We build sorting lines for shredded mixed waste. Each line needs a disc roller screen that drops the small, heavy pieces and carries the large ones on.

1. Volume: 20 screens a year.
2. Cut: pieces under 40 mm in their two smaller directions fall through. Pieces over 60 mm in all three directions ride over.
3. Rate: 50 t/h at 250 kg/m³. From our other lines we allow 25 m³/h per square metre of screening deck.
4. Feed: a belt 1,000 mm wide, with its discharge edge 1,750 mm above the floor.
5. Fines: a conveyor 1,100 mm wide runs lengthwise under the screen and leaves under the feed end. It fills the space from 300 to 800 mm above the floor.
6. Oversize: an 800 mm belt, 750 mm above the floor, leads away in line with the screen.
7. Room: 10 m long, 3.0 m wide and 2.3 m high. The screen comes in by crane, in lifts of at most 6 t and 5 m.
8. Loads: any rotor carries a 5 kN heap at mid-width without yielding. Single lumps weigh up to 100 kg.
9. Duty: 16 hours a day in a damp, dusty hall at 0 to 40 °C. Dust stays inside, except at the openings to our covered conveyors. Supply is 400 V, 63 A.
10. Jams: the drive stops by itself and can be run backwards. Two people clear a jam from above, and nothing they lift off weighs over 30 kg.
11. Safety: with everything closed, no hand can reach drive parts or turning shafts, and nothing opens without a tool. One push at either end or at the controls stops all rotors.
12. Repair: any rotor can be changed on site by crane, with its neighbours left in place.

## Design

## What the waste and the hall ask for

50 t/h at 250 kg/m³ is 200 m³/h, so the deck needs 200 / 25 = 8 m². A bed 100 mm deep on that area weighs only 200 kg. Jams and lumps therefore size the drive, not the steady load.

The load cases are:
- a 5 kN heap at the middle of a rotor
- a 100 kg lump on the inlet comb or the chute
- one jammed rotor that takes the whole torque of its motor

## Two decks and a rotor between them

| Choice | Taken | Weighed | Why it loses |
|---|---|---|---|
| Deck | two in line, 11 rotors each | one, 4.2 m by 1.9 m | 13 longer rotors, an estimated 7 t in one lift; the limit is 6 t |
| Joint | a 23rd rotor | a fixed plate | 698.5 - 2 x 215 = 268 mm where nothing moves the waste |
| Shaft pitch | 11 chain pitches, 349.25 mm | 10 or 12 | at 10 the discs hit the next tube; at 12 an 82 mm gap opens beside it |
| Drive | four 5.5 kW units | one of 22 kW | a jam could put 33 kN on one chain, against 87 kN breaking load |
| Motor mount | hollow shaft and torque arm | feet bolted down | the rotor would get a third fixed bearing |
| Walls | parted at shaft height | whole | a 430 mm disc cannot leave through a 94 mm hole |

From first to last axis the deck measures 22 x 349.25 mm by 1,267 mm, or 9.7 m². The feed deck is the discharge deck turned round, so one set of drawings serves nearly all of both.

## The opening that makes the cut

Each disc has three lobes, with tips at 215 mm radius and flanks at 172 mm. Rotors carry ten and nine discs by turns, 129 mm apart, so the discs of one run midway between those of the next and clean them.

- Between disc faces: 129 / 2 - 15.88 = 48.6 mm.
- Outermost disc to wall: (1,267 - 9 x 129 - 15.9) / 2 = 45 mm. With discs 131 mm apart it would be 36 mm, and a 40 mm piece could not drop.
- Between tubes: 349.25 - 254 = 95 mm.
- Flank to next tube: 349.25 - 172 - 127 = 50 mm. This is what holds back a 60 mm piece. Past a flank's corner a 58 mm ball still fits, so the discs' wear limit must be worked out.
- Tip to next tube: 7.25 mm.

At 63 rpm the tips run at 1.4 m/s and lift the waste three times a turn. Every second disc is turned 60 degrees, which spreads the lifts round the turn.

## Rotors that a lump cannot bend

The tube is 254 x 9.53 mm. Under 5 kN between bearings 1,440 mm apart it sees 5,000 x 1,440 / 4 / 431,000 = 4 MPa. Two end plates, 124 mm apart, hold each stub shaft, so the stub's bending passes into the tube as a pair of forces.

The 80 mm bearings stand outside the walls, away from the dirt. A rubber ring turns with the shaft, 3 mm clear of the wall, and covers the hole. The drive-side bearing is clamped. The other can float 1 mm, and a 40 °C rise lengthens the span by about 0.7 mm.

The transfer rotor has only 132 mm between the decks' end flanges. A 345 mm long plummer block does not fit there, but a 130 mm flange bearing does. That limits its journals to 55 mm.

## Short chains without tensioners

Each motor gives 5,500 / 6.6 = 830 Nm and turns five to seven rotors through chain loops from neighbour to neighbour. All sprockets have 20 teeth, so speed and lobe timing stay equal within a motor's group. With the shafts 11 chain pitches apart, a loop has exactly 42 links and needs no tensioner. It is renewed when it sags 35 mm.

Chain pull is 830 / 0.1015 = 8.2 kN, about a tenth of the breaking load.

The torque arm is 450 mm long and pushes on its buffers with 830 / 0.45 = 1.8 kN. With the unit's weight, the drive stub carries an estimated 4.1 kN. Its bending, with the chain pull added, is still to be worked out and tested.

## Getting waste in and out

The feed falls over a sill at 1,690 mm on to a comb at 40 degrees. The chute begins with a like comb. Both combs end 13 mm from the tube, and their slots clear the disc tips by 13 mm. The chute narrows to about 740 mm between its cheeks, for the 800 mm belt.

The hoppers' plates slope at about 60 degrees and reach down to 840 mm above the floor. The cross rails lie below 281 mm. The fines conveyor fits between.

## Hood and guard

The hood is split into 17 covers. A long one weighs 16.8 kg of sheet, 5.3 kg of end frames and 0.3 kg of handles: 22 kg. Wing screws hold it, with one hexagon bolt in each joint so that it needs a tool.

The chain guard is a trough under bolted lids. Its slanted slots are 7.8 mm across and let the chains be oiled. The lids come off with the motors in place.

Hood and chain guard alone would leave turning shafts within reach in four places:
- Between wall and bearings there are 39 mm. Two half rings close the space round each seal, one on the lower wall and one on the upper, so that the rotor still lifts out. They leave 7 mm beside the bearing, where dust can fall out. The brief forbids that, so the rubber rings must get a lip that touches the wall.
- Past the ends of the lids, fingers would fit into the 19 mm between bearings and guard. Half rings on the guard's back and lids close in the last three bearing sleeves at each end.
- The slot between the decks is 132 mm wide, and the guard's back is open for about 30 mm above the transfer rotor's shaft. A 127 mm tube, held by the flange bearing's bolts, covers shaft, set screws and opening. On the idle side its end is closed.
- The hollow shaft of each gear motor turns in an 85 mm bore. A pressed-in cap closes the outer end.

## Making twenty a year

That is too few for castings or press tools, so stock plate and tube are cut by program and welded.

| Pieces | Material | Process | What it asks of the shape |
|---|---|---|---|
| Legs, rails, beams | S235 square tube | saw, weld | square cuts, vent holes in closed tubes |
| Walls, ledges, ribs, hoppers | S235 plate | laser, weld, paint | few thicknesses; long walls in two like halves |
| Discs | wear steel, 450 HB | laser, preheat, weld | 3 mm play on the raw tube, three lands to centre them |
| Rotor tubes | S235 pipe | saw, drill | stock size |
| End plates | S235 | plasma, turn | lands that fit the pipe's bore |
| Stub shafts | C45 | turn, mill, grind | radii at shoulders; care in welding |
| Sprockets | C45 | turn, cut teeth, broach, harden | hub long enough for its key |
| Chute cheeks, motor pads | S235 | laser, bend | 8 mm inside radius |
| Guard | S235 sheet | laser, bend, weld | lengths that fit the brake |
| Half rings, shaft tubes | S235 sheet, tube and plate | laser, roll, saw, weld | rings in halves, to let the rotors out |
| Hood | stainless 304 | laser, bend, weld | one bend radius |
| Shaft seals | NBR | stamp | bore 2 mm under the shaft |
| Curtain | PVC | rout | slits wider than the cutter |

Bearings, chains, gear motors and their caps, buffers, keys, fasteners and electrical gear are bought.

## Order of assembly

1. Weld and paint the stands with their lower walls; bolt in the hoppers.
2. Weld and straighten the rotors, add seals and bearings, and lower them in.
3. Fit the upper walls, guard backs, sprockets and chains, timing the lobes.
4. Fit the guard troughs and gear motors, and press a cap into each motor.
5. Lower in the transfer rotor with its two walls and shaft tubes, bring up the feed deck, bolt the three together and close the last chain.
6. Add lids, chute, inlet, cables and hood.

## Check against the brief

| Need | Verdict |
|---|---|
| 1 Volume | met: no process needs a larger run |
| 2 Cut | met by geometry: 48.6 x 95 mm openings between the discs, 45 mm beside the walls, 50 mm at the flanks, 58 mm at their corners; the limits are 40 and 60 mm. Sharpness to be tested |
| 3 Rate | area met, 9.7 m² against 8; 50 t/h to be tested |
| 4 Feed | met: 1,267 mm mouth, sill 60 mm below the belt's edge |
| 5 Fines | room met: free from 281 to 840 mm, 1,286 mm between legs. Flow at the joint to be tested, see below |
| 6 Oversize | met: lip about 105 mm above the belt |
| 7 Room | met: about 8.8 x 2.6 x 2.0 m of 10 x 3.0 x 2.3; longest lift 4.4 m of 5. Deck mass estimated at 5.0 t of 6, to be weighed |
| 8 Loads | heap met: 4 MPa in the tube and 2,500 x 49 / 16,300 = 8 MPa in the 55 mm journal, against 235 for the tube's S235 and more for the journal's C45; lumps striking inlet comb and chute to be worked out, then tested |
| 9 Duty | supply met: 22,000 / (1.73 x 400 x 0.7) = 45 A of 63. Dust gets out at the shaft seals, see above, and at eight open 10 mm holes for sensor leads in the upper walls, which need plugs or glands. Bearing and chain life at 16 hours a day and the motors' protection from damp aren't shown yet. Wear and dust to be tested |
| 10 Jams | covers met, 22 kg of 30. A platform to reach them from isn't in the model yet. Jam relays and reversing to be tested |
| 11 Safety | met at hood and guards: tool; three emergency stops on one safety relay; gaps of at most 7 mm beside turning shafts. The mouths rely on the conveyors' covers, not yet confirmed, see below |
| 12 Repair | met for 22 rotors, once hood, guard lids, upper walls and chains are off; a driven or end rotor also needs its guard length off, with any motor in front of it, and the rotor under the feed needs the inlet comb off. The transfer rotor comes out with its walls, to be tested |

Weak spots that stay open:
- **Mouths.** The feed, chute and hopper mouths lead to the rotors, and rely on the conveyors' covers. The buyer must confirm that these close off every mouth and need a tool to open.
- **Transfer rotor.** Its 55 mm journal bends with 8,180 x 144 / 16,300 = 72 MPa under a whole drive's chain pull, and an estimated 180 MPa at stall. Fatigue at its shoulder must be worked out. The other journals are 80 mm. The shaft tubes cover its bearings' grease nipples, so these bearings are greased only when the rotor is out. Grease pipes must be led out through the tubes.
- **Beams at the joint.** The openings on both sides of the transfer rotor lie mostly above the decks' end cross beams, which are flat and 127 mm wide. Fines will heap up there before they slide off. The beams need sloping caps, or must be narrower.
- **No slip clutch.** The jam relays must act quickly, and friction alone stops the rotors. Trip and run-down times are to be worked out; a long run-down calls for brake motors.
- **Chute taper.** A flat, sticky lump can hang on a cheek until the next one pushes it on. If trials show this, the cheeks need a gentler taper.

design.py (build123d, millimetres) builds the pieces and their assembly, and ends with product, the parts list, where each made piece names the folder of its shop programs. Part 1 of 3:

FILE: design.py
"""Disc roller screen: two like decks in line, each with eleven disc rotors and two gear motors, under a stainless hood.
A transfer rotor at the joint carries the waste from one deck to the other."""
from collections import defaultdict
from math import cos, hypot, radians, sin, sqrt, tan

from build123d import *

# In a deck, x runs across to the drive side and y along it. Plates lie centred on their own XY plane.

# Stock thicknesses
PLATE, HEAVY, LIGHT = 9.53, 12.7, 6.35
DISC_T, END_PLATE_T, ARCH_T, HOPPER_T, GUARD_T, HOOD_T, CURTAIN_T = 15.88, 25.4, 3.04, 3.04, 1.9, 2.28, 3
M6_HOLE, M8_HOLE, M12_HOLE, M16_HOLE = 7, 10, 14, 18

# Stand
TUBE, TUBE_WALL, RAIL, RAIL_WALL = 127, 6.35, 101.6, 4.76  # walls
TIE = 50.8  # the middle cross member lies under the ridge of the two hoppers, out of the fines
HALF_W, HALF_L, LEG_PITCH = 770, 2020, 1400
BEAM_Z, SIDE_RAIL_Z, CROSS_RAIL_Z = 1015, 400, 230
FOOT, FOOT_R, ANCHOR_PITCH = 215, 12, 170  # for M16 anchors
GUSSET = 215
VENT_D = 6  # lets the air out of a tube that is welded shut
BEAM_TOP, LEG_X, CROSS_BEAM_Y = BEAM_Z + TUBE, HALF_W - TUBE / 2, HALF_L - TUBE / 2

# Chain drive, for ANSI B29.1 no. 100 roller chain
CHAIN_PITCH, ROLLER_D, CHAIN_INSIDE, CHAIN_OUTSIDE, LINK_H = 31.75, 19.05, 19.05, 38, 30
TEETH, SPROCKET_D, TOOTH_W = 20, 218, 17.5
GAP_R, SEAT_ANGLE, TOOTH_R = 9.7, 125, 70  # tooth gap to ISO 606: radius and angle of the roller's seat, radius of the flanks
TOOTH_LEAD = (7, 2)  # radial and axial size of the bevel that leads a tooth into the chain
ROW_PITCH, HUB_D, SET_SCREW_D, SET_SCREW_L = 50, 120, 12, 20
HUB_X, SPROCKET_X, SPROCKET_L = 786, 810, ROW_PITCH + TOOTH_W  # where the hub and the teeth begin; length over the two rows
SPROCKET_MID, SPROCKET_END = SPROCKET_X + SPROCKET_L / 2, SPROCKET_X + SPROCKET_L
PITCH_R = CHAIN_PITCH / 2 / sin(radians(180 / TEETH))

# Rotors: eleven chain pitches apart. The loops run on these fixed centres, and are renewed when they sag 35 mm
ROTORS, PITCH, AXIS_Z = 11, 11 * CHAIN_PITCH, 1380
*ROTOR_Y, JOINT_Y = AXES_Y = [(k - ROTORS // 2) * PITCH for k in range(ROTORS + 1)]  # the last is the transfer rotor's
DRIVEN = {1: range(0, 5), 6: range(5, 11)}  # the rotor that carries a gear motor, and all of its deck that it turns
PIPE_D, PIPE_WALL, PIPE_L = 254, 9.53, 1256  # wall
DISCS, DISC_PITCH, TIP_R, FLANK_R, TIP_ROUND = 10, 129, 215, 172, 65
# Discs and plates clear the raw, oval pipe all round, and are centred by three lands that the welder dresses to fit
PIPE_PLAY, LANDS, LAND_W, WELD_PLAY, WELD_BEVEL = 3, 3, 30, 0.3, 4
PIPE_BORE = PIPE_D - 2 * PIPE_WALL
PLUG_X, PLUG_D = 3.75 * DISC_PITCH, 22  # plug welds between the discs hold the inner plates by their lands
END_PLATE_X = (PLUG_X, 608)  # two plates carry each stub shaft

# Stub shafts, with DIN 6885 keys (width, height, length, depth in the shaft, depth in the hub)
COLLAR_D, JOURNAL_D, SEAT_D, DRIVE_D, JOINT_D = 88.9, 80, 70, 60, 55
JOURNAL_FIT, SEAT_FIT = 0.02, -0.03  # m6 in the plummer blocks, a slip fit in the hubs and flange bearings
STUB_X, JOURNAL_X, IDLE_END_X, DRIVE_END_X, JOINT_COLLAR_X, JOINT_END_X = 467, 654, 748, 1125, 625, 710
SHAFT_CHAMFER, SHOULDER_R = 1.5, 1.2
SPROCKET_KEY, JOINT_KEY, DRIVE_KEY = (20, 12, 80, 7.5, 4.9), (16, 10, 80, 6, 4.3), (18, 11, 110, 7, 4.4)
# A bolt in the shaft's end draws bearing, sprocket and gear motor against the collar, so each step ends short of its hub
END_BOLT_D, END_TAP, END_DRILL, END_WASHER_D, STEP_SHORT = 16, 36, (14, 45), 100, 1.5
SPACER_D, SPACER_WALL = 82.55, 5.6
KEY_X = (HUB_X + SPROCKET_END - STEP_SHORT) / 2

# Split plummer blocks, narrower than the SN 518 series, with its centre height (100) and its M16 bolts 290 apart
BLOCK_X, BLOCK_H, BLOCK_L, BLOCK_W, BLOCK_R, BLOCK_FOOT, BLOCK_BOLTS = 720, 100, 345, 76, 97, 38, 290
EAR_W, EAR_H, COVER_R, CAP_BOLTS = 242, 49, 77, 212
SLEEVE_D, RACE_D, RACE_W, SLEEVE_OUT = 110, 130, 40, 30
SEAL_D, SEAL_T, SEAL_GRIP = 180, 8, 2  # a rubber flinger, stretched on the collar; it turns 3 clear of the wall
SEAL_BAND_R, SEAL_BAND_W = BLOCK_H - 0.5, 32  # two half rings close the space round it, but for 7 beside the bearing

# Walls, parted at the height of the shafts
WALL_OUT = HALF_W - TUBE
WALL_IN, WALL_X = WALL_OUT - PLATE, WALL_OUT - PLATE / 2
WALL_LAP, SHAFT_HOLE_D = 40, 94
LEDGE_X, LEDGE_Z, LEDGE_FLARE, RIB_LAND = 780, AXIS_Z - BLOCK_H, 40, 4
FLANGE_X, MID_Z, TOP_Z, KNEE_Z = 700, 1524, 1730, 1300
UPPER_L = HALF_L - 1  # drops in between the end flanges
RIB_Y, RIB_HOLE_D, RIB_HOLE_Z, CENTRE_RIB_Z = [k * HALF_L / 4 for k in (1, 2, 3)], 38, 1648, 1482
LUG_Y, LUG_W, LUG_L, LUG_FLARE = [k * PITCH for k in (0.5, 2.5, 4.5)], 37, 88, 30
LUG_X = WALL_OUT + LUG_W / 2
END_BOLTS = [(677, 1180 + k * 130) for k in range(4)]
PORT_Y, PORT_Z, LEAD_HOLE = (55, 1865), 1675, (1880, 1555)  # holes that bolts blank off, and one for a sensor's lead

# Fines hoppers
HOPPER_BOLT_Y, HOPPER_BOLT_Z = [95 + k * PITCH for k in range(6)], 1168
HOPPER_TOP, HANGER_H, HOPPER_GAP = 1130, 70, 4  # the two of a deck meet in a ridge
HOPPER_X, HOPPER_Y = WALL_IN - LIGHT, (HALF_L - TUBE) / 2
HOPPER_L = 2 * (HOPPER_Y - HOPPER_GAP)
MOUTH_X, MOUTH_Z, FRONT_RUN, SIDE_CUT = 450, 840, 165, (250, 490)  # the sides' rear edges slant in by so much
BACK_DROP = 130  # the back plate is as steep as the front, and ends behind the beam
SKIRT_HOLES, SKIRT_PITCH, SKIRT_EDGE = 7, 135, 20
HOPPER_DROP, SIDE_RUN = HOPPER_TOP - MOUTH_Z, HOPPER_X - MOUTH_X
BACK_SHARE = BACK_DROP / HOPPER_DROP

# Chute: its floor points at the last rotor's axis, and lengths down the slope count from there
CHUTE_SLOPE, COMB_AT, FOLD_AT, LIP_AT = 40, 140, 410, 805
SLOT_END, SLOT_W, SLOT_R = 228, 32, 4
CHUTE_TAPER, CHEEK_H, NOSE_H, NOSE_R, CHUTE_FLANGE_X = 33, 275, 170, 60, 716
LIGHT_R = 8  # inside bend radius
CHEEK_X, FLOOR_X = WALL_IN - LIGHT / 2, WALL_IN - 1.5
END_Y = HALF_L + PLATE  # outer face of the end flanges
# The feed belt throws in over the sill, on to a comb that passes INLET_RISE above the first rotor's axis
INLET_SLOPE, INLET_RISE, SILL_Z = 40, 45, 1690

# The feed deck is the discharge deck turned round. It is drawn in line with it, and bolted to it by the joint walls
DECK_PITCH, JOINT_L = 2 * JOINT_Y, 2 * (JOINT_Y - END_Y)
DECKS = [Pos(0, 0, 0), Pos(0, DECK_PITCH, 0) * Rot(Z=180)]
BACK_Y = DECK_PITCH + END_Y + LIGHT  # outer face of the back plate, at the feed end
JOINT_T, JOINT_HOLE_D, JOINT_LUG_H, JOINT_SKIRT_W = 15.88, 58, 80, 146
JOINT_OUT, JOINT_BOLTS = WALL_IN + JOINT_T, END_BOLTS[::3]
# Oval flange bearings UCFL 211, which fit between the end flanges
OVAL_W, OVAL_BOLTS, OVAL_T, OVAL_H, INSERT_D, INSERT_Z = 130, 184, 18, 43, 69, (3, 25, 58)
INSERT_SCREW_D, INSERT_SCREW_Z, INSERT_SCREWS = 10, 50, (0, 120)
JOINT_SHROUD_D, JOINT_SHROUD_WALL, JOINT_SHROUD_L = 127, 2, 100  # covers bearing and shaft, held by the bearing's bolts

# Hood
HOOD_RISE, ARCH_W, HOOD_R = 280, 45, 2.5
WING_L, WING_SLOT_L = 12, 15  # slots take up what the covers' lengths add up to
LONG_COVERS, COVER_L, HOOD_L = 6, 595, 2 * (END_Y + LIGHT)
SHORT_COVER_L, JOINT_COVER_L = (HOOD_L - LONG_COVERS * COVER_L) / 2, DECK_PITCH - HOOD_L
WING_D, WING_X, WING_PITCH, ARCH_SCREW_PITCH, HANDLE_PITCH = 6, 672, 165, 125, 320
HANDLE_D, HANDLE_L, HANDLE_H, HANDLE_R = 7.938, 100, 34, 18
HANDLE_HOLE_D, HANDLE_TAIL = 8.1, 4  # the tails pass through the cover and are TIG welded inside
CURTAIN_Z, STRIPS, STRIP_W, SLIT_W, SLIT_H = 1585, 8, 140, 3.2, 350
HOOD_FOOT_X = FLANGE_X - ARCH_W * sqrt(2)  # the sides slope at 45 degrees
HOOD_H = HOOD_RISE - ARCH_W

# Gear motors and their brackets
GEAR_X, GEAR_H, GEAR_BASE, GEAR_FOOT = 1100, 180, (200, 280), 27
# Each hangs on its rotor by a hollow shaft, clear of the pad, and is kept from turning by a torque arm between rubber buffers
GEAR_HUB, GEAR_WEB, GEAR_FLOAT = (85, 210), 10, 10
TORQUE_L, TORQUE_W, TORQUE_T, BUFFER_D, BUFFER_FREE, BUFFER_H = 450, 100, 30, 80, 25, 22.5
MOTOR_DROP, MOTOR_D, MOTOR_REACH = 30, 280, 900
TERMINAL_BOX, TERMINAL_X, TERMINAL_Y = (90, 130, 130), 155, 450
ARM_L, PAD_W, PAD_L = 450, 230, 660
ARM_Y = (-360, 100)  # from the rotor's axis; the first arm stands next to the torque arm's bolt
PAD_Y, PAD_Z, HOLLOW_X = -180, AXIS_Z - GEAR_H - GEAR_FLOAT, GEAR_X - GEAR_HUB[1] / 2
DRIVE_KEY_X = (HOLLOW_X + DRIVE_END_X) / 2
MOTOR_CAP_T, MOTOR_CAP_X = 8, GEAR_X + GEAR_HUB[1] / 2 + 6  # flush with the housing, 2 clear of the hollow shaft

# Chain guard, a trough under lids
GUARD_X, GUARD_IN_X, GUARD_L, GUARD_BEND_R, GUARD_HOLE_D = 940, 785, 1164, 2.5, 90
GUARD_R = MID_Z + PLATE - AXIS_Z  # its lids lie on the wall's middle flange
GUARD_BOLT_D, GUARD_BOLT_X, GUARD_BOLT_PITCH = 8, 680, 800
CHEVRON_PITCH, CHEVRON_H, CHEVRON_RUN, CHEVRON_W = 170, 200, 80, 10  # under 8 across; the chains are oiled through them
GUARD_Y, BAND_W = (-GUARD_L, 0, GUARD_L), GUARD_X - GUARD_T / 2 - GUARD_IN_X
GUARD_END_Y = 1.5 * GUARD_L
JOINT_GUARD_L = 465  # its round end begins beyond the transfer rotor's sprocket, which is lowered into it
LID_X, LID_LIP, LID_PLAY, LID_EAR_X, LID_EAR_W = 702, 40, 3, 660, 60
RIM_W, RIM_BOLT_X, JOINT_LID_X, JOINT_LID_PITCH = 30, 922, 770, 330
# A plate with open slots shuts the guard behind the chains; tongues on the end lids close the slots that an arm could reach
BACK_BOLT_Y, BACK_PLAY = [k * PITCH for k in (0.8, 2.8, 4.8)], 6
TONGUES, TONGUE_W, TONGUE_H, TONGUE_X = 3, 140, GUARD_R, 777
BACK_BOLT_Z, BACK_R, BACK_LEAD_R = LEDGE_Z - HEAVY - LUG_W / 2, GUARD_R - 4, 10
SLEEVE_BAND_W = 12  # half rings on back and tongues close in the bearing sleeves that fingers could reach
TAB_L, TAB_H, TAB_HOLE, TAB_Z = 60, 30, 40, 1208  # tabs on the ledge ribs hold the trough's lower lip, above its notches
TAB_Y = [k * PITCH + PLATE / 2 for k in (-5, -4, -2, -1, 1, 2, 4)]
SHROUD_D, SHROUD_WALL, SHROUD_L = 101.6, 3, 50  # covers the shaft between guard and gear motor

# Starter box beside the feed deck, an emergency stop at each end of the machine, and their cables
BOX, BOX_BOLTS, BOX_FOOT, BOX_T = (500, 380, 200), (560, 300), 3, 4.76
BOX_X, BOX_Y, BOX_Z, BOX_PLATE_W = 850, DECK_PITCH - 2 * PITCH, 1140, 2 * PITCH
GLAND_D, GLAND_L, GLAND_PITCH, CABLE_D, EARTH_D, CABLE_BEND = 30, 25, 60, 14, 8, 150
SWITCH_D, SWITCH_L, DOOR_STOP = 20, 30, (-170, 110)
STATION, STATION_X, STATION_FOOT, STATION_BOLTS, STOP_TRAVEL = (80, 80, 60), 85, 3, END_BOLTS[:2], 4
STATION_Z = (STATION_BOLTS[0][1] + STATION_BOLTS[1][1]) / 2
CLAMP, CLAMP_PITCH, CLAMP_RISE = (55, 30, 38), 29, 18
MOTOR_CABLE_Z, CROSSING_Z, STOP_CABLE_Z, EARTH_Z = 980, 945, 920, 760
EARTH_X, CABLE_X = HALF_W + LUG_W / 2, HALF_W + CLAMP_RISE
EARTH_Y = (DECK_PITCH, DECK_PITCH - LEG_PITCH, LEG_PITCH)  # the legs that carry an earth bolt
CLAMP_LEGS = {MOTOR_CABLE_Z: (5, 6, 9), STOP_CABLE_Z: range(4, 10)}  # by their numbers
CROSSING_LEGS, EARTH_LEGS = (8, 11), (6, 8, 9)

# Middle lines (x, z) of the folded sheets
COVER_LINE = [(s * x, z + HOOD_T / 2) for s in (-1, 1) for x, z in [(FLANGE_X, 0), (HOOD_FOOT_X, 0), (HOOD_FOOT_X - HOOD_H, HOOD_H)][::-s]]
PAD_LINE = [(s * (PAD_W - LIGHT) / 2, z) for s in (-1, 1) for z in (BEAM_TOP - PAD_Z, -LIGHT / 2)[::-s]]
BOX_LINE = [(s * (BOX_PLATE_W - BOX_T) / 2, z) for s in (-1, 1) for z in (HALF_W - BOX_X, -BOX_T / 2)[::-s]]
GUARD_MID, LID_MID, LIP_X = GUARD_R - GUARD_T / 2, GUARD_R + GUARD_T / 2, GUARD_X + GUARD_T + LID_PLAY
GUARD_LINE = [(GUARD_X - RIM_W, GUARD_MID), (GUARD_X, GUARD_MID), (GUARD_X, -GUARD_MID),
              (HALF_W + GUARD_T / 2, -GUARD_MID), (HALF_W + GUARD_T / 2, BEAM_TOP + 4 - AXIS_Z)]
JOINT_GUARD_LINE = [*GUARD_LINE[:3], (GUARD_IN_X, -GUARD_MID)]
LID_LINE, JOINT_LID_LINE = ([(x, LID_MID), (LIP_X, LID_MID), (LIP_X, LID_MID - LID_LIP)] for x in (LID_EAR_X, JOINT_LID_X))


def cheek_line(side):
    return [(0, 0), (FOLD_AT, 0), (LIP_AT, side * (LIP_AT - FOLD_AT) * tan(radians(CHUTE_TAPER)))]


def spaced(count, pitch):
    return [(k - (count - 1) / 2) * pitch for k in range(count)]


def polar(radius, angle):
    return Vector(radius * cos(radians(angle)), radius * sin(radians(angle)))


COVERS = sorted([(y, COVER_L) for y in spaced(LONG_COVERS, COVER_L)] + [(y, SHORT_COVER_L) for y in spaced(2, HOOD_L - SHORT_COVER_L)])
WING_Y = {COVER_L: spaced(3, WING_PITCH), SHORT_COVER_L: spaced(2, WING_PITCH), JOINT_COVER_L: []}
HANDLE_Y = {COVER_L: spaced(2, HANDLE_PITCH), SHORT_COVER_L: [0], JOINT_COVER_L: [0]}
SLOPE_MID = Vector(HOOD_FOOT_X - HOOD_H / 2, HOOD_H / 2 + HOOD_T / 2)
ARCH_SCREWS = ([(x, HOOD_RISE - ARCH_W / 2) for x in spaced(7, ARCH_SCREW_PITCH)]
               + [(s * p.X, p.Y) for s in (-1, 1) for d in spaced(3, ARCH_SCREW_PITCH)
                  for p in [SLOPE_MID + polar(ARCH_W / 2, 45) + polar(d, 135)]])
LOCK_SCREW = max(ARCH_SCREWS)  # a hexagon bolt, so that no cover comes off without a tool
GUARD_BOLT_Y = [y + d for y in GUARD_Y for d in spaced(2, GUARD_BOLT_PITCH)]


def outline(*corners):
    Polygon(*corners, align=None)


def holes(diameter, centres):
    with Locations(*centres):
        Circle(diameter / 2, mode=Mode.SUBTRACT)


def folded_section(line, thickness, radius):
    with BuildSketch(Plane.XZ) as section:
        with BuildLine():
            FilletPolyline(*line, radius=radius + thickness / 2)
        trace(line_width=thickness)
    return section.sketch


# ---- Stand

def square_tube(size, wall, length, vent=True):
    with BuildPart() as tube:
        with BuildSketch():
            RectangleRounded(size, size, 2 * wall)
            RectangleRounded(size - 2 * wall, size - 2 * wall, wall, mode=Mode.SUBTRACT)
        extrude(amount=length / 2, both=True)
        if vent:
            with Locations(Plane.XZ.offset(size / 2)):
                Hole(VENT_D / 2, 2 * wall)
    return tube.part


def make_leg():
    return square_tube(TUBE, TUBE_WALL, BEAM_Z - HEAVY, vent=False)


def make_beam():
    return square_tube(TUBE, TUBE_WALL, 2 * HALF_L)


def make_cross_beam():
    return square_tube(TUBE, TUBE_WALL, 2 * WALL_OUT)


def make_tie():
    return square_tube(TIE, RAIL_WALL, 2 * WALL_OUT)


def make_side_rail():
    return square_tube(RAIL, RAIL_WALL, LEG_PITCH - TUBE)


def make_cross_rail():
    return square_tube(RAIL, RAIL_WALL, 2 * WALL_OUT)


def make_motor_arm():
    return square_tube(TUBE, TUBE_WALL, ARM_L)


def make_arm_cap():
    with BuildPart() as cap:
        with BuildSketch():
            RectangleRounded(TUBE - TUBE_WALL, TUBE - TUBE_WALL, 1.5 * TUBE_WALL)
        extrude(amount=LIGHT / 2, both=True)
    return cap.part


def make_motor_pad():
    with BuildPart() as pad:
        extrude(folded_section(PAD_LINE, LIGHT, LIGHT_R), amount=PAD_L / 2, both=True)
        with Locations((0, -TORQUE_L - PAD_Y)):
            Hole(M16_HOLE / 2)
    return pad.part


def make_box_plate():
    """Its y is up, from the middle of the box. The flanges stand on the beam, and clear the ledge above it."""
    with BuildPart() as plate:
        extrude(folded_section(BOX_LINE, BOX_T, LIGHT_R), amount=BOX[1] / 2, both=True)
        with Locations((0, BEAM_TOP - BOX_Z, HALF_W - BOX_X)):
            Box(BOX_PLATE_W, BOX[1], 2 * (LEDGE_X - HALF_W), align=(Align.CENTER, Align.MIN, Align.MIN), mode=Mode.SUBTRACT)
        with GridLocations(*BOX_BOLTS, 2, 2):
            Hole(M12_HOLE / 2)
    return plate.part


def make_foot():
    with BuildPart() as foot:
        with BuildSketch():
            RectangleRounded(FOOT, FOOT, FOOT_R)
            holes(M16_HOLE, GridLocations(ANCHOR_PITCH, ANCHOR_PITCH, 2, 2).local_locations)
            holes(M16_HOLE, [(0, 0)])  # vents and drains the leg
        extrude(amount=HEAVY / 2, both=True)
    return foot.part


def make_gusset():
    with BuildPart() as gusset:
        with BuildSketch():
            outline((0, 0), (GUSSET, 0), (GUSSET, PLATE), (PLATE, GUSSET), (0, GUSSET))
        extrude(amount=PLATE / 2, both=True)
    return gusset.part

# ---- Walls. The long plates are welded up from two like halves, to fit the laser's table
# Their butt edges are ground to a vee, welded and dressed flush, and are drawn square

def make_lower_wall():
    with BuildPart() as wall:
        with BuildSketch():
            lap, end = BEAM_TOP - WALL_LAP, HALF_L - TUBE - 1
            outline((0, lap), (end, lap), (end, BEAM_TOP), (HALF_L, BEAM_TOP), (HALF_L, AXIS_Z), (0, AXIS_Z))
            holes(SHAFT_HOLE_D, [(y, AXIS_Z) for y in ROTOR_Y if y >= 0])
            holes(M12_HOLE, [(y, HOPPER_BOLT_Z) for y in HOPPER_BOLT_Y])
        extrude(amount=PLATE / 2, both=True)
    return wall.part


def make_ledge():
    with BuildPart() as ledge:
        with BuildSketch():
            outline((0, WALL_OUT), (HALF_L, WALL_OUT), (HALF_L, LEDGE_X), (0, LEDGE_X))
            holes(M16_HOLE, [(y + d, BLOCK_X) for y in ROTOR_Y for d in spaced(2, BLOCK_BOLTS) if y + d > 0])
        extrude(amount=HEAVY / 2, both=True)
    return ledge.part


def flared_rib(bottom, top, foot_x, head_x, flare):
    with BuildPart() as rib:
        with BuildSketch():
            with BuildLine():
                start, end = (foot_x, top - flare), (head_x, top - RIB_LAND)
                Polyline(end, (head_x, top), (WALL_OUT, top), (WALL_OUT, bottom), (foot_x, bottom), start)
                TangentArc(start, end, tangent=(0, 1))
            make_face()
        extrude(amount=PLATE / 2, both=True)
    return rib.part


def make_ledge_rib():
    return flared_rib(BEAM_TOP, LEDGE_Z - HEAVY, HALF_W, LEDGE_X, LEDGE_FLARE)


def make_lug_rib():
    return flared_rib(AXIS_Z + PLATE, MID_Z, WALL_OUT + LUG_W, FLANGE_X - 3, LUG_FLARE)

def make_lug():
    with BuildPart() as lug:
        with BuildSketch():
            Rectangle(LUG_W, LUG_L)
            holes(M12_HOLE, [(0, 0)])
        extrude(amount=PLATE / 2, both=True)
    return lug.part


def make_end_flange():
    with BuildPart() as flange:
        with BuildSketch():
            outline((WALL_IN, BEAM_Z), (HALF_W, BEAM_Z), (HALF_W, BEAM_TOP), (LEDGE_X, LEDGE_Z - HEAVY),
                    (LEDGE_X, KNEE_Z), (FLANGE_X, TOP_Z), (WALL_IN, TOP_Z))
            holes(M12_HOLE, END_BOLTS)
        extrude(amount=PLATE / 2, both=True)
    return flange.part


def make_upper_wall():
    with BuildPart() as wall:
        with BuildSketch():
            outline((0, AXIS_Z), (UPPER_L, AXIS_Z), (UPPER_L, TOP_Z - PLATE), (0, TOP_Z - PLATE))
            holes(SHAFT_HOLE_D, [(y, AXIS_Z) for y in ROTOR_Y if y >= 0])
            holes(M12_HOLE, [(y, PORT_Z) for y in PORT_Y])
            holes(M8_HOLE, [LEAD_HOLE])
        extrude(amount=PLATE / 2, both=True)
    return wall.part


def make_top_flange():
    with BuildPart() as flange:
        with BuildSketch():
            outline((0, WALL_IN), (UPPER_L, WALL_IN), (UPPER_L, FLANGE_X), (0, FLANGE_X))
            holes(WING_D, [(y + d, WING_X) for y, length in COVERS for d in WING_Y[length] if y > 0])  # tapped M6
        extrude(amount=PLATE / 2, both=True)
    return flange.part


def make_middle_flange():
    with BuildPart() as flange:
        with BuildSketch():
            outline((PLATE / 2, WALL_OUT), (UPPER_L, WALL_OUT), (UPPER_L, FLANGE_X), (PLATE / 2, FLANGE_X))
            holes(GUARD_BOLT_D, [(y, GUARD_BOLT_X) for y in GUARD_BOLT_Y if y > 0])  # tapped M8, for the guard
        extrude(amount=PLATE / 2, both=True)
    return flange.part


def make_wall_rib():
    with BuildPart() as rib:
        with BuildSketch():
            outline((WALL_OUT, MID_Z + PLATE), (FLANGE_X, MID_Z + PLATE), (FLANGE_X, TOP_Z - PLATE), (WALL_OUT, TOP_Z - PLATE))
            holes(RIB_HOLE_D, [((WALL_OUT + FLANGE_X) / 2, RIB_HOLE_Z)])  # takes a shackle, to lift this wall alone
        extrude(amount=PLATE / 2, both=True)
    return rib.part


def make_centre_rib():
    with BuildPart() as rib:
        with BuildSketch():
            outline((WALL_OUT, CENTRE_RIB_Z), (FLANGE_X, CENTRE_RIB_Z), (FLANGE_X, TOP_Z - PLATE), (WALL_OUT, TOP_Z - PLATE))
        extrude(amount=PLATE / 2, both=True)
    return rib.part


# ---- Rotors. Each round piece has its axis along its own z

def make_rotor_tube():
    with BuildPart() as tube:
        Cylinder(PIPE_D / 2, PIPE_L)
        Hole(PIPE_BORE / 2)
        with Locations((0, 0, -PLUG_X), (0, 0, PLUG_X)), PolarLocations(PIPE_D / 2, LANDS), Locations(Rot(Y=90)):
            Hole(PLUG_D / 2, 2 * PIPE_WALL)
    return tube.part


def end_plate_rim(over_lands):
    with BuildSketch() as rim:
        Circle((PIPE_BORE - PIPE_PLAY) / 2)
        with PolarLocations(PIPE_BORE / 2, LANDS):
            Rectangle(4 * PIPE_PLAY, LAND_W)
        Circle(over_lands / 2, mode=Mode.INTERSECT)
    return rim.sketch


def make_end_plate():
    with BuildPart() as plate:
        extrude(end_plate_rim(PIPE_BORE - WELD_PLAY), amount=END_PLATE_T / 2, both=True)
        Hole((COLLAR_D + WELD_PLAY) / 2)
        chamfer(plate.edges().filter_by(GeomType.CIRCLE).group_by(SortBy.RADIUS)[0], WELD_BEVEL)
    return plate.part


def make_disc():
    """Three convex flanks, each tangent to two rounded tips."""
    tip, side = TIP_R - TIP_ROUND, FLANK_R - TIP_ROUND
    back = (tip ** 2 - side ** 2) / (2 * side - tip)  # a flank's centre lies this far behind the axis
    with BuildPart() as disc:
        with BuildSketch():
            Circle(2 * TIP_R)
            for angle in (0, 120, 240):
                with Locations(polar(back, angle)):
                    Circle(back + FLANK_R, mode=Mode.INTERSECT)
            fillet(vertices(), TIP_ROUND)
            holes(PIPE_D + PIPE_PLAY, [(0, 0)])
            with PolarLocations(PIPE_D / 2, LANDS):
                Rectangle(2 * PIPE_PLAY, LAND_W)
            holes(PIPE_D + WELD_PLAY, [(0, 0)])
        extrude(amount=DISC_T / 2, both=True)
    return disc.part


IDLE_STEPS = [(COLLAR_D, JOURNAL_X), (JOURNAL_D + JOURNAL_FIT, IDLE_END_X)]
CHAIN_STEPS = [(COLLAR_D, JOURNAL_X), (JOURNAL_D + JOURNAL_FIT, HUB_X - STEP_SHORT), (SEAT_D + SEAT_FIT, SPROCKET_END - STEP_SHORT)]
DRIVE_STEPS = [*CHAIN_STEPS[:2], (SEAT_D + SEAT_FIT, HOLLOW_X - STEP_SHORT), (DRIVE_D + SEAT_FIT, DRIVE_END_X)]
JOINT_IDLE_STEPS, JOINT_CHAIN_STEPS = ([(COLLAR_D, JOINT_COLLAR_X), (JOINT_D + SEAT_FIT, end)] for end in (JOINT_END_X, SPROCKET_END))
CHAIN_KEYS, JOINT_KEYS = [(SPROCKET_KEY, SEAT_D, KEY_X)], [(JOINT_KEY, JOINT_D, KEY_X)]
DRIVE_KEYS = CHAIN_KEYS + [(DRIVE_KEY, DRIVE_D, DRIVE_KEY_X)]


def stub_shaft(steps, keys):
    """Steps are (diameter, end), measured from the middle of the rotor."""
    with BuildPart() as shaft:
        for diameter, end in steps:
            with BuildSketch(Plane.XY.offset(STUB_X)):
                Circle(diameter / 2)
            extrude(amount=end - STUB_X)
        rims = shaft.edges().filter_by(GeomType.CIRCLE).group_by(Axis.Z)
        fillet([ring.sort_by(SortBy.RADIUS)[0] for ring in rims[1:-1]], SHOULDER_R)
        chamfer([shaft.edges().filter_by(GeomType.CIRCLE).filter_by_position(Axis.Z, end - 0.1, end + 0.1).sort_by(SortBy.RADIUS)[-1]
                 for _, end in steps[1:]], SHAFT_CHAMFER)
        for (width, _, length, depth, _), diameter, middle in keys:
            with BuildSketch(Plane.YZ.offset(diameter / 2)):
                with Locations((0, middle)):
                    SlotOverall(length, width, rotation=90)
            extrude(amount=-depth, mode=Mode.SUBTRACT)
        if keys:
            with Locations((0, 0, steps[-1][1])):
                Hole(END_BOLT_D / 2, END_TAP)  # tapped M16
                Hole(END_DRILL[0] / 2, END_DRILL[1])
    return shaft.part


def make_idle_stub():
    return stub_shaft(IDLE_STEPS, [])


def make_chain_stub():
    return stub_shaft(CHAIN_STEPS, CHAIN_KEYS)


def make_drive_stub():
    return stub_shaft(DRIVE_STEPS, DRIVE_KEYS)


def make_joint_idle_stub():
    return stub_shaft(JOINT_IDLE_STEPS, [])


def make_joint_chain_stub():
    return stub_shaft(JOINT_CHAIN_STEPS, JOINT_KEYS)


def make_end_washer():
    with BuildPart() as washer:
        Cylinder(END_WASHER_D / 2, PLATE)
        Hole(M16_HOLE / 2)
    return washer.part


def make_drive_spacer():
    with BuildPart() as spacer:
        Cylinder(SPACER_D / 2, HOLLOW_X - SPROCKET_END)
        Hole(SPACER_D / 2 - SPACER_WALL)
    return spacer.part


def make_wall_seal():
    with BuildPart() as seal:
        Cylinder(SEAL_D / 2, SEAL_T)
        Hole((COLLAR_D - SEAL_GRIP) / 2)
    return seal.part


def tooth_flank(side, offset=0, sweep=14):
    """One flank of the gap on +x, or a line so far off it: its foot at the roller's seat, its end beyond the tips, and its centre."""
    seat, way = Vector(PITCH_R, 0), polar(1, 180 - side * SEAT_ANGLE / 2)
    foot, centre = seat + way * (GAP_R - offset), seat + way * (GAP_R + TOOTH_R)
    return foot, centre + (foot - centre).rotate(Axis.Z, side * sweep), centre


def tooth_gap():
    feet, ends, _ = zip(tooth_flank(-1), tooth_flank(1))
    with BuildSketch() as gap:
        with BuildLine():
            for side, foot, end in zip((-1, 1), feet, ends):
                RadiusArc(foot, end, -side * TOOTH_R)
            ThreePointArc(feet[0], (PITCH_R - GAP_R, 0), feet[1])
            Line(*ends)
        make_face()
    return gap.sketch


def sprocket(bore, key):
    tip, lead, side = SPROCKET_D / 2, *TOOTH_LEAD
    with BuildPart() as wheel:
        with BuildSketch(Plane.XZ):
            for z in spaced(2, ROW_PITCH):
                low, high = z - TOOTH_W / 2, z + TOOTH_W / 2
                outline((0, low), (tip - lead, low), (tip, low + side), (tip, high - side), (tip - lead, high), (0, high))
        revolve()
        with BuildSketch(Plane.XY.offset(HUB_X - SPROCKET_MID)):
            Circle(HUB_D / 2)
        extrude(amount=SPROCKET_END - HUB_X)
        Hole(bore / 2)
        chamfer(wheel.edges().filter_by(GeomType.CIRCLE).group_by(SortBy.RADIUS)[0], SHAFT_CHAMFER)
        with BuildSketch():
            with PolarLocations(0, TEETH):
                add(tooth_gap())
            Rectangle(bore / 2 + key[4], key[0], align=(Align.MIN, Align.CENTER))
        extrude(amount=SPROCKET_L, both=True, mode=Mode.SUBTRACT)
        with Locations(Plane.YZ.offset(HUB_D / 2)):
            Hole(SET_SCREW_D / 2, HUB_D / 2)  # tapped M12, over the key
    return wheel.part


def make_sprocket():
    return sprocket(SEAT_D, SPROCKET_KEY)


def make_joint_sprocket():
    return sprocket(JOINT_D, JOINT_KEY)


# ---- Hoppers, chute and inlet. Their mouths are open to the rotors: on site, the covers of the conveyors guard them

def make_hopper_side():
    """The sloping plates have their y down the slope, from the top edge."""
    half, slope = HOPPER_L / 2, hypot(SIDE_RUN, HOPPER_DROP)
    with BuildPart() as plate:
        with BuildSketch():
            outline((-half, 0), (half, 0), (half - FRONT_RUN * BACK_SHARE, slope * BACK_SHARE), (half - SIDE_CUT[0], slope * BACK_SHARE),
                    (half - SIDE_CUT[1], slope), (FRONT_RUN - half, slope))
        extrude(amount=HOPPER_T / 2, both=True)
    return plate.part


def hopper_end(share, skirt_holes=0):
    slope, foot = share * hypot(FRONT_RUN, HOPPER_DROP), HOPPER_X - share * SIDE_RUN
    with BuildPart() as plate:
        with BuildSketch():
            outline((-HOPPER_X, 0), (HOPPER_X, 0), (foot, slope), (-foot, slope))
            if skirt_holes:
                holes(M8_HOLE, [(x, slope - SKIRT_EDGE) for x in spaced(skirt_holes, SKIRT_PITCH)])
        extrude(amount=HOPPER_T / 2, both=True)
    return plate.part


def make_hopper_front():
    return hopper_end(1, SKIRT_HOLES)


def make_hopper_back():
    return hopper_end(BACK_SHARE)


def make_hopper_hanger():
    with BuildPart() as hanger:
        with BuildSketch():
            with Locations((HOPPER_Y, HOPPER_TOP + HANGER_H / 2)):
                Rectangle(HOPPER_L, HANGER_H)
            holes(M12_HOLE, [(y, HOPPER_BOLT_Z) for y in HOPPER_BOLT_Y])
        extrude(amount=LIGHT / 2, both=True)
    return hanger.part


def make_chute_floor():
    lip_x = FLOOR_X - cheek_line(1)[-1][1]
    with BuildPart() as floor:
        with BuildSketch():
            outline((-FLOOR_X, COMB_AT), (FLOOR_X, COMB_AT), (FLOOR_X, FOLD_AT), (lip_x, LIP_AT), (-lip_x, LIP_AT), (-FLOOR_X, FOLD_AT))
            with Locations([(x, 0) for x in spaced(DISCS, DISC_PITCH)]):
                RectangleRounded(SLOT_W, 2 * SLOT_END, SLOT_R, mode=Mode.SUBTRACT)
        extrude(amount=PLATE / 2, both=True)
    return floor.part


def cheek(side):
    """Stands square on the floor: x runs down the slope, y up from the floor."""
    line, slope = cheek_line(side), radians(CHUTE_SLOPE)
    back = (END_Y + ROTOR_Y[0]) / cos(slope)  # its back edge is upright, at the end flange
    wing = Plane(origin=(FOLD_AT, 0, 0), x_dir=(cos(radians(CHUTE_TAPER)), 0, side * sin(radians(CHUTE_TAPER))),
                 z_dir=(-side * sin(radians(CHUTE_TAPER)), 0, cos(radians(CHUTE_TAPER))))
    length, start = hypot(LIP_AT - FOLD_AT, line[-1][1]), LIGHT
    with BuildPart() as plate:
        extrude(folded_section(line, LIGHT, LIGHT_R), amount=CHEEK_H, dir=(0, 1, 0))
        with BuildSketch():
            outline((0, 0), (back, 0), (back - CHEEK_H * tan(slope), CHEEK_H), (0, CHEEK_H))
        extrude(amount=LIGHT, both=True, mode=Mode.SUBTRACT)
        with BuildSketch(wing):
            outline((start, CHEEK_H), (length, NOSE_H), (length, 0), (2 * length, 0), (2 * length, CHEEK_H))
            fillet(vertices().sort_by_distance((length, NOSE_H))[0], NOSE_R)
        extrude(amount=LIGHT, both=True, mode=Mode.SUBTRACT)
    return plate.part


def make_left_cheek():
    return cheek(-1)


def make_right_cheek():
    return cheek(1)


def make_chute_flange():
    with BuildPart() as flange:
        with BuildSketch():
            outline((WALL_IN, BEAM_Z), (CHUTE_FLANGE_X, BEAM_Z), (FLANGE_X, TOP_Z), (WALL_IN, TOP_Z))
            holes(M12_HOLE, END_BOLTS)
        extrude(amount=LIGHT / 2, both=True)
    return flange.part


def make_back_plate():
    with BuildPart() as plate:
        with BuildSketch():
            outline((0, BEAM_Z), (FLANGE_X, BEAM_Z), (FLANGE_X, TOP_Z), (WALL_IN, TOP_Z), (WALL_IN, SILL_Z), (0, SILL_Z))
            holes(M12_HOLE, END_BOLTS)
            mirror(about=Plane.YZ)
        extrude(amount=LIGHT / 2, both=True)
    return plate.part


def make_inlet_plate():
    """A comb like the chute's; its y runs up the slope, from the point nearest to the first rotor's axis."""
    slope = radians(INLET_SLOPE)
    tooth, slot = (sqrt(r ** 2 - INLET_RISE ** 2) for r in (COMB_AT, SLOT_END))
    back = (END_Y - ROTOR_Y[-1]) / cos(slope) + INLET_RISE * tan(slope)
    with BuildPart() as plate:
        with BuildSketch():
            outline((-FLOOR_X, tooth), (FLOOR_X, tooth), (FLOOR_X, back), (-FLOOR_X, back))
            with GridLocations(DISC_PITCH, 0, DISCS, 1):
                RectangleRounded(SLOT_W, 2 * slot, SLOT_R, mode=Mode.SUBTRACT)
        extrude(amount=PLATE / 2, both=True)
    return plate.part


# ---- The joint between the decks: two narrow walls that carry the transfer rotor

def make_joint_wall():
    with BuildPart() as wall:
        with BuildSketch():
            with Locations((0, BEAM_Z)):
                Rectangle(JOINT_L, TOP_Z - BEAM_Z, align=(Align.CENTER, Align.MIN))
            holes(JOINT_HOLE_D, [(0, AXIS_Z)])
            holes(END_BOLT_D, [(0, AXIS_Z + z) for z in spaced(2, OVAL_BOLTS)])  # tapped M16
        extrude(amount=JOINT_T / 2, both=True)
    return wall.part


def make_joint_lug():
    with BuildPart() as lug:
        with BuildSketch():
            with Locations((JOINT_OUT, 0)):
                Rectangle(FLANGE_X - JOINT_OUT, JOINT_LUG_H, align=(Align.MIN, Align.CENTER))
            holes(M12_HOLE, [(JOINT_BOLTS[0][0], 0)])
        extrude(amount=PLATE / 2, both=True)
    return lug.part


def make_joint_skirt():
    with BuildPart() as skirt:
        with BuildSketch():
            Rectangle(JOINT_SKIRT_W, hypot(SIDE_RUN, HOPPER_DROP), align=(Align.CENTER, Align.MIN))
        extrude(amount=LIGHT / 2, both=True)
    return skirt.part


def make_shroud_foot():
    """It lies on the flange block, under the same bolts."""
    with BuildPart() as foot:
        with BuildSketch():
            Circle(OVAL_W / 2)
            SlotCenterToCenter(OVAL_BOLTS, 40)
            holes(M16_HOLE, [(x, 0) for x in spaced(2, OVAL_BOLTS)])
            holes(OVAL_W - 8, [(0, 0)])
        extrude(amount=LIGHT / 2, both=True)
    return foot.part


def make_joint_shroud():
    with BuildPart() as shroud:
        Cylinder(JOINT_SHROUD_D / 2, JOINT_SHROUD_L)
        Hole(JOINT_SHROUD_D / 2 - JOINT_SHROUD_WALL)
    return shroud.part


def make_shroud_cap():
    with BuildPart() as cap:
        Cylinder(JOINT_SHROUD_D / 2, GUARD_T)
    return cap.part


# ---- Hood

def handle_place(side, y):
    return Pos(side * SLOPE_MID.X, y, SLOPE_MID.Y) * Rot(Y=side * 45)


def cover(length):
    with BuildPart() as sheet:
        section = folded_section(COVER_LINE, HOOD_T, HOOD_R).moved(Pos(Y=LIGHT - length / 2))
        extrude(section, amount=length - LIGHT - ARCH_T, dir=(0, 1, 0))
        for y in WING_Y[length]:
            with BuildSketch():
                with Locations((-WING_X, y), (WING_X, y)):
                    SlotOverall(WING_SLOT_L, M6_HOLE, rotation=90)
            extrude(amount=HOOD_T, mode=Mode.SUBTRACT)
        with Locations([handle_place(s, y) for s in (-1, 1) for y in HANDLE_Y[length]]):
            with GridLocations(HANDLE_L, 0, 2, 1):
                Hole(HANDLE_HOLE_D / 2, 2 * HOOD_T)
    return sheet.part


def make_long_cover():
    return cover(COVER_L)


def make_short_cover():
    return cover(SHORT_COVER_L)


def make_joint_cover():
    return cover(JOINT_COVER_L)

def arch(hole_d, thickness):
    foot, top = HOOD_FOOT_X - HOOD_T, FLANGE_X - HOOD_RISE
    with BuildPart() as plate:
        with BuildSketch():
            outline((FLANGE_X, 0), (FLANGE_X, ARCH_T), (top + ARCH_T, HOOD_RISE), (-top - ARCH_T, HOOD_RISE), (-FLANGE_X, ARCH_T), (-FLANGE_X, 0),
                    (-foot, 0), (HOOD_H - foot, HOOD_H), (foot - HOOD_H, HOOD_H), (foot, 0))
            holes(hole_d, ARCH_SCREWS)
        extrude(amount=thickness / 2, both=True)
    return plate.part


def make_plain_arch():
    return arch(M6_HOLE, ARCH_T)


def make_tapped_arch():
    return arch(WING_D, LIGHT)  # tapped M6


def make_handle():
    half = HANDLE_L / 2
    with BuildPart() as handle:
        with BuildLine(Plane.XZ):
            FilletPolyline((-half, -HANDLE_TAIL), (-half, HANDLE_H), (half, HANDLE_H), (half, -HANDLE_TAIL), radius=HANDLE_R)
        with BuildSketch(Plane.XY.offset(-HANDLE_TAIL)):
            with Locations((-half, 0)):
                Circle(HANDLE_D / 2)
        sweep()
    return handle.part


def make_curtain():
    hem, top = CURTAIN_Z - TOP_Z, FLANGE_X - HOOD_RISE
    with BuildPart() as curtain:
        with BuildSketch():
            outline((-FLANGE_X, hem), (FLANGE_X, hem), (FLANGE_X, 0), (top, HOOD_RISE), (-top, HOOD_RISE), (-FLANGE_X, 0))
            holes(M6_HOLE, ARCH_SCREWS)
            with Locations([(x, hem) for x in spaced(STRIPS - 1, STRIP_W)]):
                SlotCenterToCenter(2 * SLIT_H, SLIT_W, rotation=90, mode=Mode.SUBTRACT)
        extrude(amount=CURTAIN_T / 2, both=True)
    return curtain.part

# ---- Chain guard, in three lengths to fit the brake

def guard(middle):
    shafts = [ROTOR_Y[k] - middle for k in DRIVEN if abs(ROTOR_Y[k] - middle) < GUARD_L / 2]
    run, half, w = CHEVRON_RUN / 2, CHEVRON_H / 2, CHEVRON_W / 2
    with BuildPart() as sheet:
        extrude(folded_section(GUARD_LINE, GUARD_T, GUARD_BEND_R), amount=GUARD_L / 2, both=True)
        with BuildSketch(Plane.YZ.offset(GUARD_X)):
            with Locations([(y, 0) for y in spaced(7, CHEVRON_PITCH) if all(abs(y - s) > CHEVRON_RUN + w for s in shafts)]):
                outline((run + w, 0), (w - run, half), (-w - run, half), (run - w, 0), (-w - run, -half), (w - run, -half))
            for y in shafts:
                with Locations((y, 0)):
                    Circle(GUARD_HOLE_D / 2)
        extrude(amount=GUARD_T, both=True, mode=Mode.SUBTRACT)
        with BuildSketch(Plane.YZ.offset(HALF_W)):
            with Locations([(y + TAB_HOLE - middle, TAB_Z - AXIS_Z) for y in TAB_Y if abs(y - middle) < GUARD_L / 2]):
                Circle(M8_HOLE / 2)
        extrude(amount=GUARD_T, mode=Mode.SUBTRACT)
        for y in shafts:  # the lower lip passes over the motor pad as the guard goes on
            with Locations((HALF_W, y + PAD_Y, PAD_Z + 3 - AXIS_Z)):
                Box(4 * GUARD_T, PAD_L + 20, GEAR_H, align=(Align.CENTER, Align.CENTER, Align.MAX), mode=Mode.SUBTRACT)
        with Locations([(RIM_BOLT_X, y, GUARD_R) for y in spaced(2, GUARD_BOLT_PITCH)]):
            Hole(M8_HOLE / 2, GUARD_T)
    return sheet.part


def make_front_guard():
    return guard(GUARD_Y[0])


def make_middle_guard():
    return guard(GUARD_Y[1])


def make_rear_guard():
    return guard(GUARD_Y[2])


def make_joint_guard():
    with BuildPart() as sheet:
        extrude(folded_section(JOINT_GUARD_LINE, GUARD_T, GUARD_BEND_R), amount=JOINT_GUARD_L / 2, both=True)
        with Locations([(RIM_BOLT_X, y, GUARD_R) for y in spaced(2, JOINT_LID_PITCH)]):
            Hole(M8_HOLE / 2, GUARD_T)
    return sheet.part


def make_guard_lid():
    """It lifts off with the gear motors in place, and bares chains, sprockets and bearings."""
    ears = spaced(2, GUARD_BOLT_PITCH)
    with BuildPart() as lid:
        extrude(folded_section(LID_LINE, GUARD_T, GUARD_BEND_R), amount=(GUARD_L - 1) / 2, both=True)
        with BuildSketch(Plane.XY.offset(GUARD_R)):
            with Locations((LID_X, 0)):
                Rectangle(LID_X, GUARD_L, align=(Align.MAX, Align.CENTER))
            with Locations([(LID_X, y) for y in ears]):
                Rectangle(LID_X, LID_EAR_W, mode=Mode.SUBTRACT)
            with Locations([(x, y) for x in (GUARD_BOLT_X, RIM_BOLT_X) for y in ears]):
                Circle(M8_HOLE / 2)
        extrude(amount=GUARD_T, mode=Mode.SUBTRACT)
    return lid.part


def make_joint_lid():
    with BuildPart() as lid:
        extrude(folded_section(JOINT_LID_LINE, GUARD_T, GUARD_BEND_R), amount=(JOINT_GUARD_L - 1) / 2, both=True)
        with Locations([(RIM_BOLT_X, y, LID_MID) for y in spaced(2, JOINT_LID_PITCH)]):
            Hole(M8_HOLE / 2)
    return lid.part


def make_lid_tongue():
    with BuildPart() as tongue:
        with BuildSketch():
            Rectangle(TONGUE_W, TONGUE_H, align=(Align.CENTER, Align.MAX))
            holes(SLEEVE_D + BACK_PLAY, [(0, -TONGUE_H)])  # closes round the bearing's sleeve
        extrude(amount=GUARD_T / 2, both=True)
    return tongue.part


def half_band(radius, width):
    with BuildPart() as band:
        with BuildSketch(Plane.XZ):
            with Locations((radius, 0)):
                Rectangle(GUARD_T, width, align=(Align.MAX, Align.CENTER))
        revolve(revolution_arc=180)
    return band.part


def make_guard_band():
    return half_band(GUARD_R, BAND_W)


def make_seal_band():
    return half_band(SEAL_BAND_R, SEAL_BAND_W)


def make_sleeve_band():
    return half_band((SLEEVE_D + BACK_PLAY) / 2 + GUARD_T, SLEEVE_BAND_W)


def make_guard_end():
    with BuildPart() as end:
        with BuildSketch():
            Circle(GUARD_MID)
            split(bisect_by=Plane.ZX)
        extrude(amount=GUARD_T / 2, both=True)
    return end.part


def guard_back(length):
    with BuildPart() as back:
        with BuildSketch():
            with Locations((0, AXIS_Z)):
                SlotCenterToCenter(2 * length, 2 * BACK_R)
            for y in [y for y in AXES_Y if 0 <= y < length + BACK_R]:
                with Locations((y, AXIS_Z + BACK_R)):
                    SlotCenterToCenter(2 * BACK_R, (SLEEVE_D if y < JOINT_Y else JOINT_D) + BACK_PLAY, rotation=90, mode=Mode.SUBTRACT)
                fillet(vertices(Select.LAST).filter_by_position(Axis.Y, AXIS_Z + BACK_R / 2, TOP_Z), BACK_LEAD_R)
            split(bisect_by=Plane.YZ)
            holes(M12_HOLE, [(y, BACK_BOLT_Z) for y in BACK_BOLT_Y])
        extrude(amount=GUARD_T / 2, both=True)
    return back.part


def make_guard_back():
    return guard_back(GUARD_END_Y)


def make_long_back():
    return guard_back(GUARD_END_Y + JOINT_GUARD_L)


def make_guard_tab():
    with BuildPart() as tab:
        with BuildSketch():
            Rectangle(TAB_L, TAB_H, align=(Align.MIN, Align.CENTER))
            holes(GUARD_BOLT_D, [(TAB_HOLE, 0)])  # tapped M8
        extrude(amount=PLATE / 2, both=True)
    return tab.part


def make_shaft_shroud():
    with BuildPart() as shroud:
        Cylinder(SHROUD_D / 2, SHROUD_L)
        Hole(SHROUD_D / 2 - SHROUD_WALL)
    return shroud.part


# ---- Bought parts

def bearing_block(blind):
    """Axis along z, outward; the foot lies toward -y."""
    half, end_float = BLOCK_W / 2, 1 if blind else 0.05
    with BuildPart() as block:
        with BuildSketch():
            Circle(BLOCK_R)
            with Locations((0, -BLOCK_H)):
                Rectangle(EAR_W, BLOCK_H + EAR_H, align=(Align.CENTER, Align.MIN))
                Rectangle(BLOCK_L, BLOCK_FOOT, align=(Align.CENTER, Align.MIN))
            with Locations((-68, -BLOCK_H), (68, -BLOCK_H)):
                Rectangle(50, 12, mode=Mode.SUBTRACT)  # reliefs under the foot
            with Locations((-EAR_W / 2, 0), (EAR_W / 2, 0)):
                Rectangle(2, 1, mode=Mode.SUBTRACT)  # seam between base and cap
        extrude(amount=half, both=True)
        with BuildSketch(Plane.XY.offset(half)):
            Circle(BLOCK_R)
            Circle(COVER_R, mode=Mode.SUBTRACT)
            Circle(COVER_R - 3)
        extrude(amount=3)
        with BuildSketch(Plane.XZ.offset(-EAR_H)):
            with GridLocations(CAP_BOLTS, 0, 2, 1):
                RegularPolygon(9, 6, major_radius=False)
        extrude(amount=-18)
        with BuildSketch(Plane.XZ):
            with GridLocations(BLOCK_BOLTS, 0, 2, 1):
                Circle(M16_HOLE / 2)
        extrude(amount=BLOCK_H, mode=Mode.SUBTRACT)
        Cylinder(RACE_D / 2 + 0.03, RACE_W + 2 * end_float, mode=Mode.SUBTRACT)
        with BuildSketch(Plane.XY.offset(SLEEVE_OUT + 2)):
            Circle(SLEEVE_D / 2 + 0.5)
        extrude(amount=-BLOCK_W, mode=Mode.SUBTRACT)
        if not blind:
            Hole(SLEEVE_D / 2 + 0.5)
    return block.part


def make_blind_block():
    return bearing_block(blind=True)


def make_open_block():
    return bearing_block(blind=False)


def bearing_ring(reach):
    """The turning part of a plummer block: inner ring and labyrinth sleeves."""
    with BuildPart() as ring:
        Cylinder(RACE_D / 2, RACE_W)
        with BuildSketch(Plane.XY.offset(reach)):
            Circle(SLEEVE_D / 2)
        extrude(amount=JOURNAL_X - BLOCK_X - reach)
        Hole(JOURNAL_D / 2)
        chamfer(ring.edges().group_by(Axis.Z)[0].sort_by(SortBy.RADIUS)[0], SHAFT_CHAMFER)
    return ring.part


def make_floating_bearing():
    return bearing_ring(SLEEVE_OUT)


def make_fixed_bearing():
    return bearing_ring(HUB_X - BLOCK_X)


def make_flange_block():
    """It lies on the XY plane, with its bolts along x."""
    with BuildPart() as block:
        with BuildSketch():
            Circle(OVAL_W / 2)
            SlotCenterToCenter(OVAL_BOLTS, 40)
            holes(M16_HOLE, [(x, 0) for x in spaced(2, OVAL_BOLTS)])
        extrude(amount=OVAL_T)
        Cylinder(OVAL_W / 2 - 5, OVAL_H, align=(Align.CENTER, Align.CENTER, Align.MIN))
        Hole(INSERT_D / 2 + 0.5)
        with Locations((0, 0, INSERT_Z[1])):
            Cylinder(INSERT_D / 2 + 8.03, 20.1, mode=Mode.SUBTRACT)
    return block.part


def insert_screw(angle, radius):
    return Rot(Z=angle) * Pos(radius, 0, INSERT_SCREW_Z) * Rot(Y=90)


def make_flange_bearing():
    """The turning part of a flange block: the long inner ring, tapped for its set screws."""
    start, race, end = INSERT_Z
    with BuildPart() as ring:
        with BuildSketch(Plane.XY.offset(start)):
            Circle(INSERT_D / 2)
        extrude(amount=end - start)
        with Locations((0, 0, race)):
            Cylinder(INSERT_D / 2 + 8, 20)
        Hole(JOINT_D / 2)
        with Locations([insert_screw(angle, INSERT_D / 2) for angle in INSERT_SCREWS]):
            Hole(INSERT_SCREW_D / 2, INSERT_SCREW_D)
    return ring.part
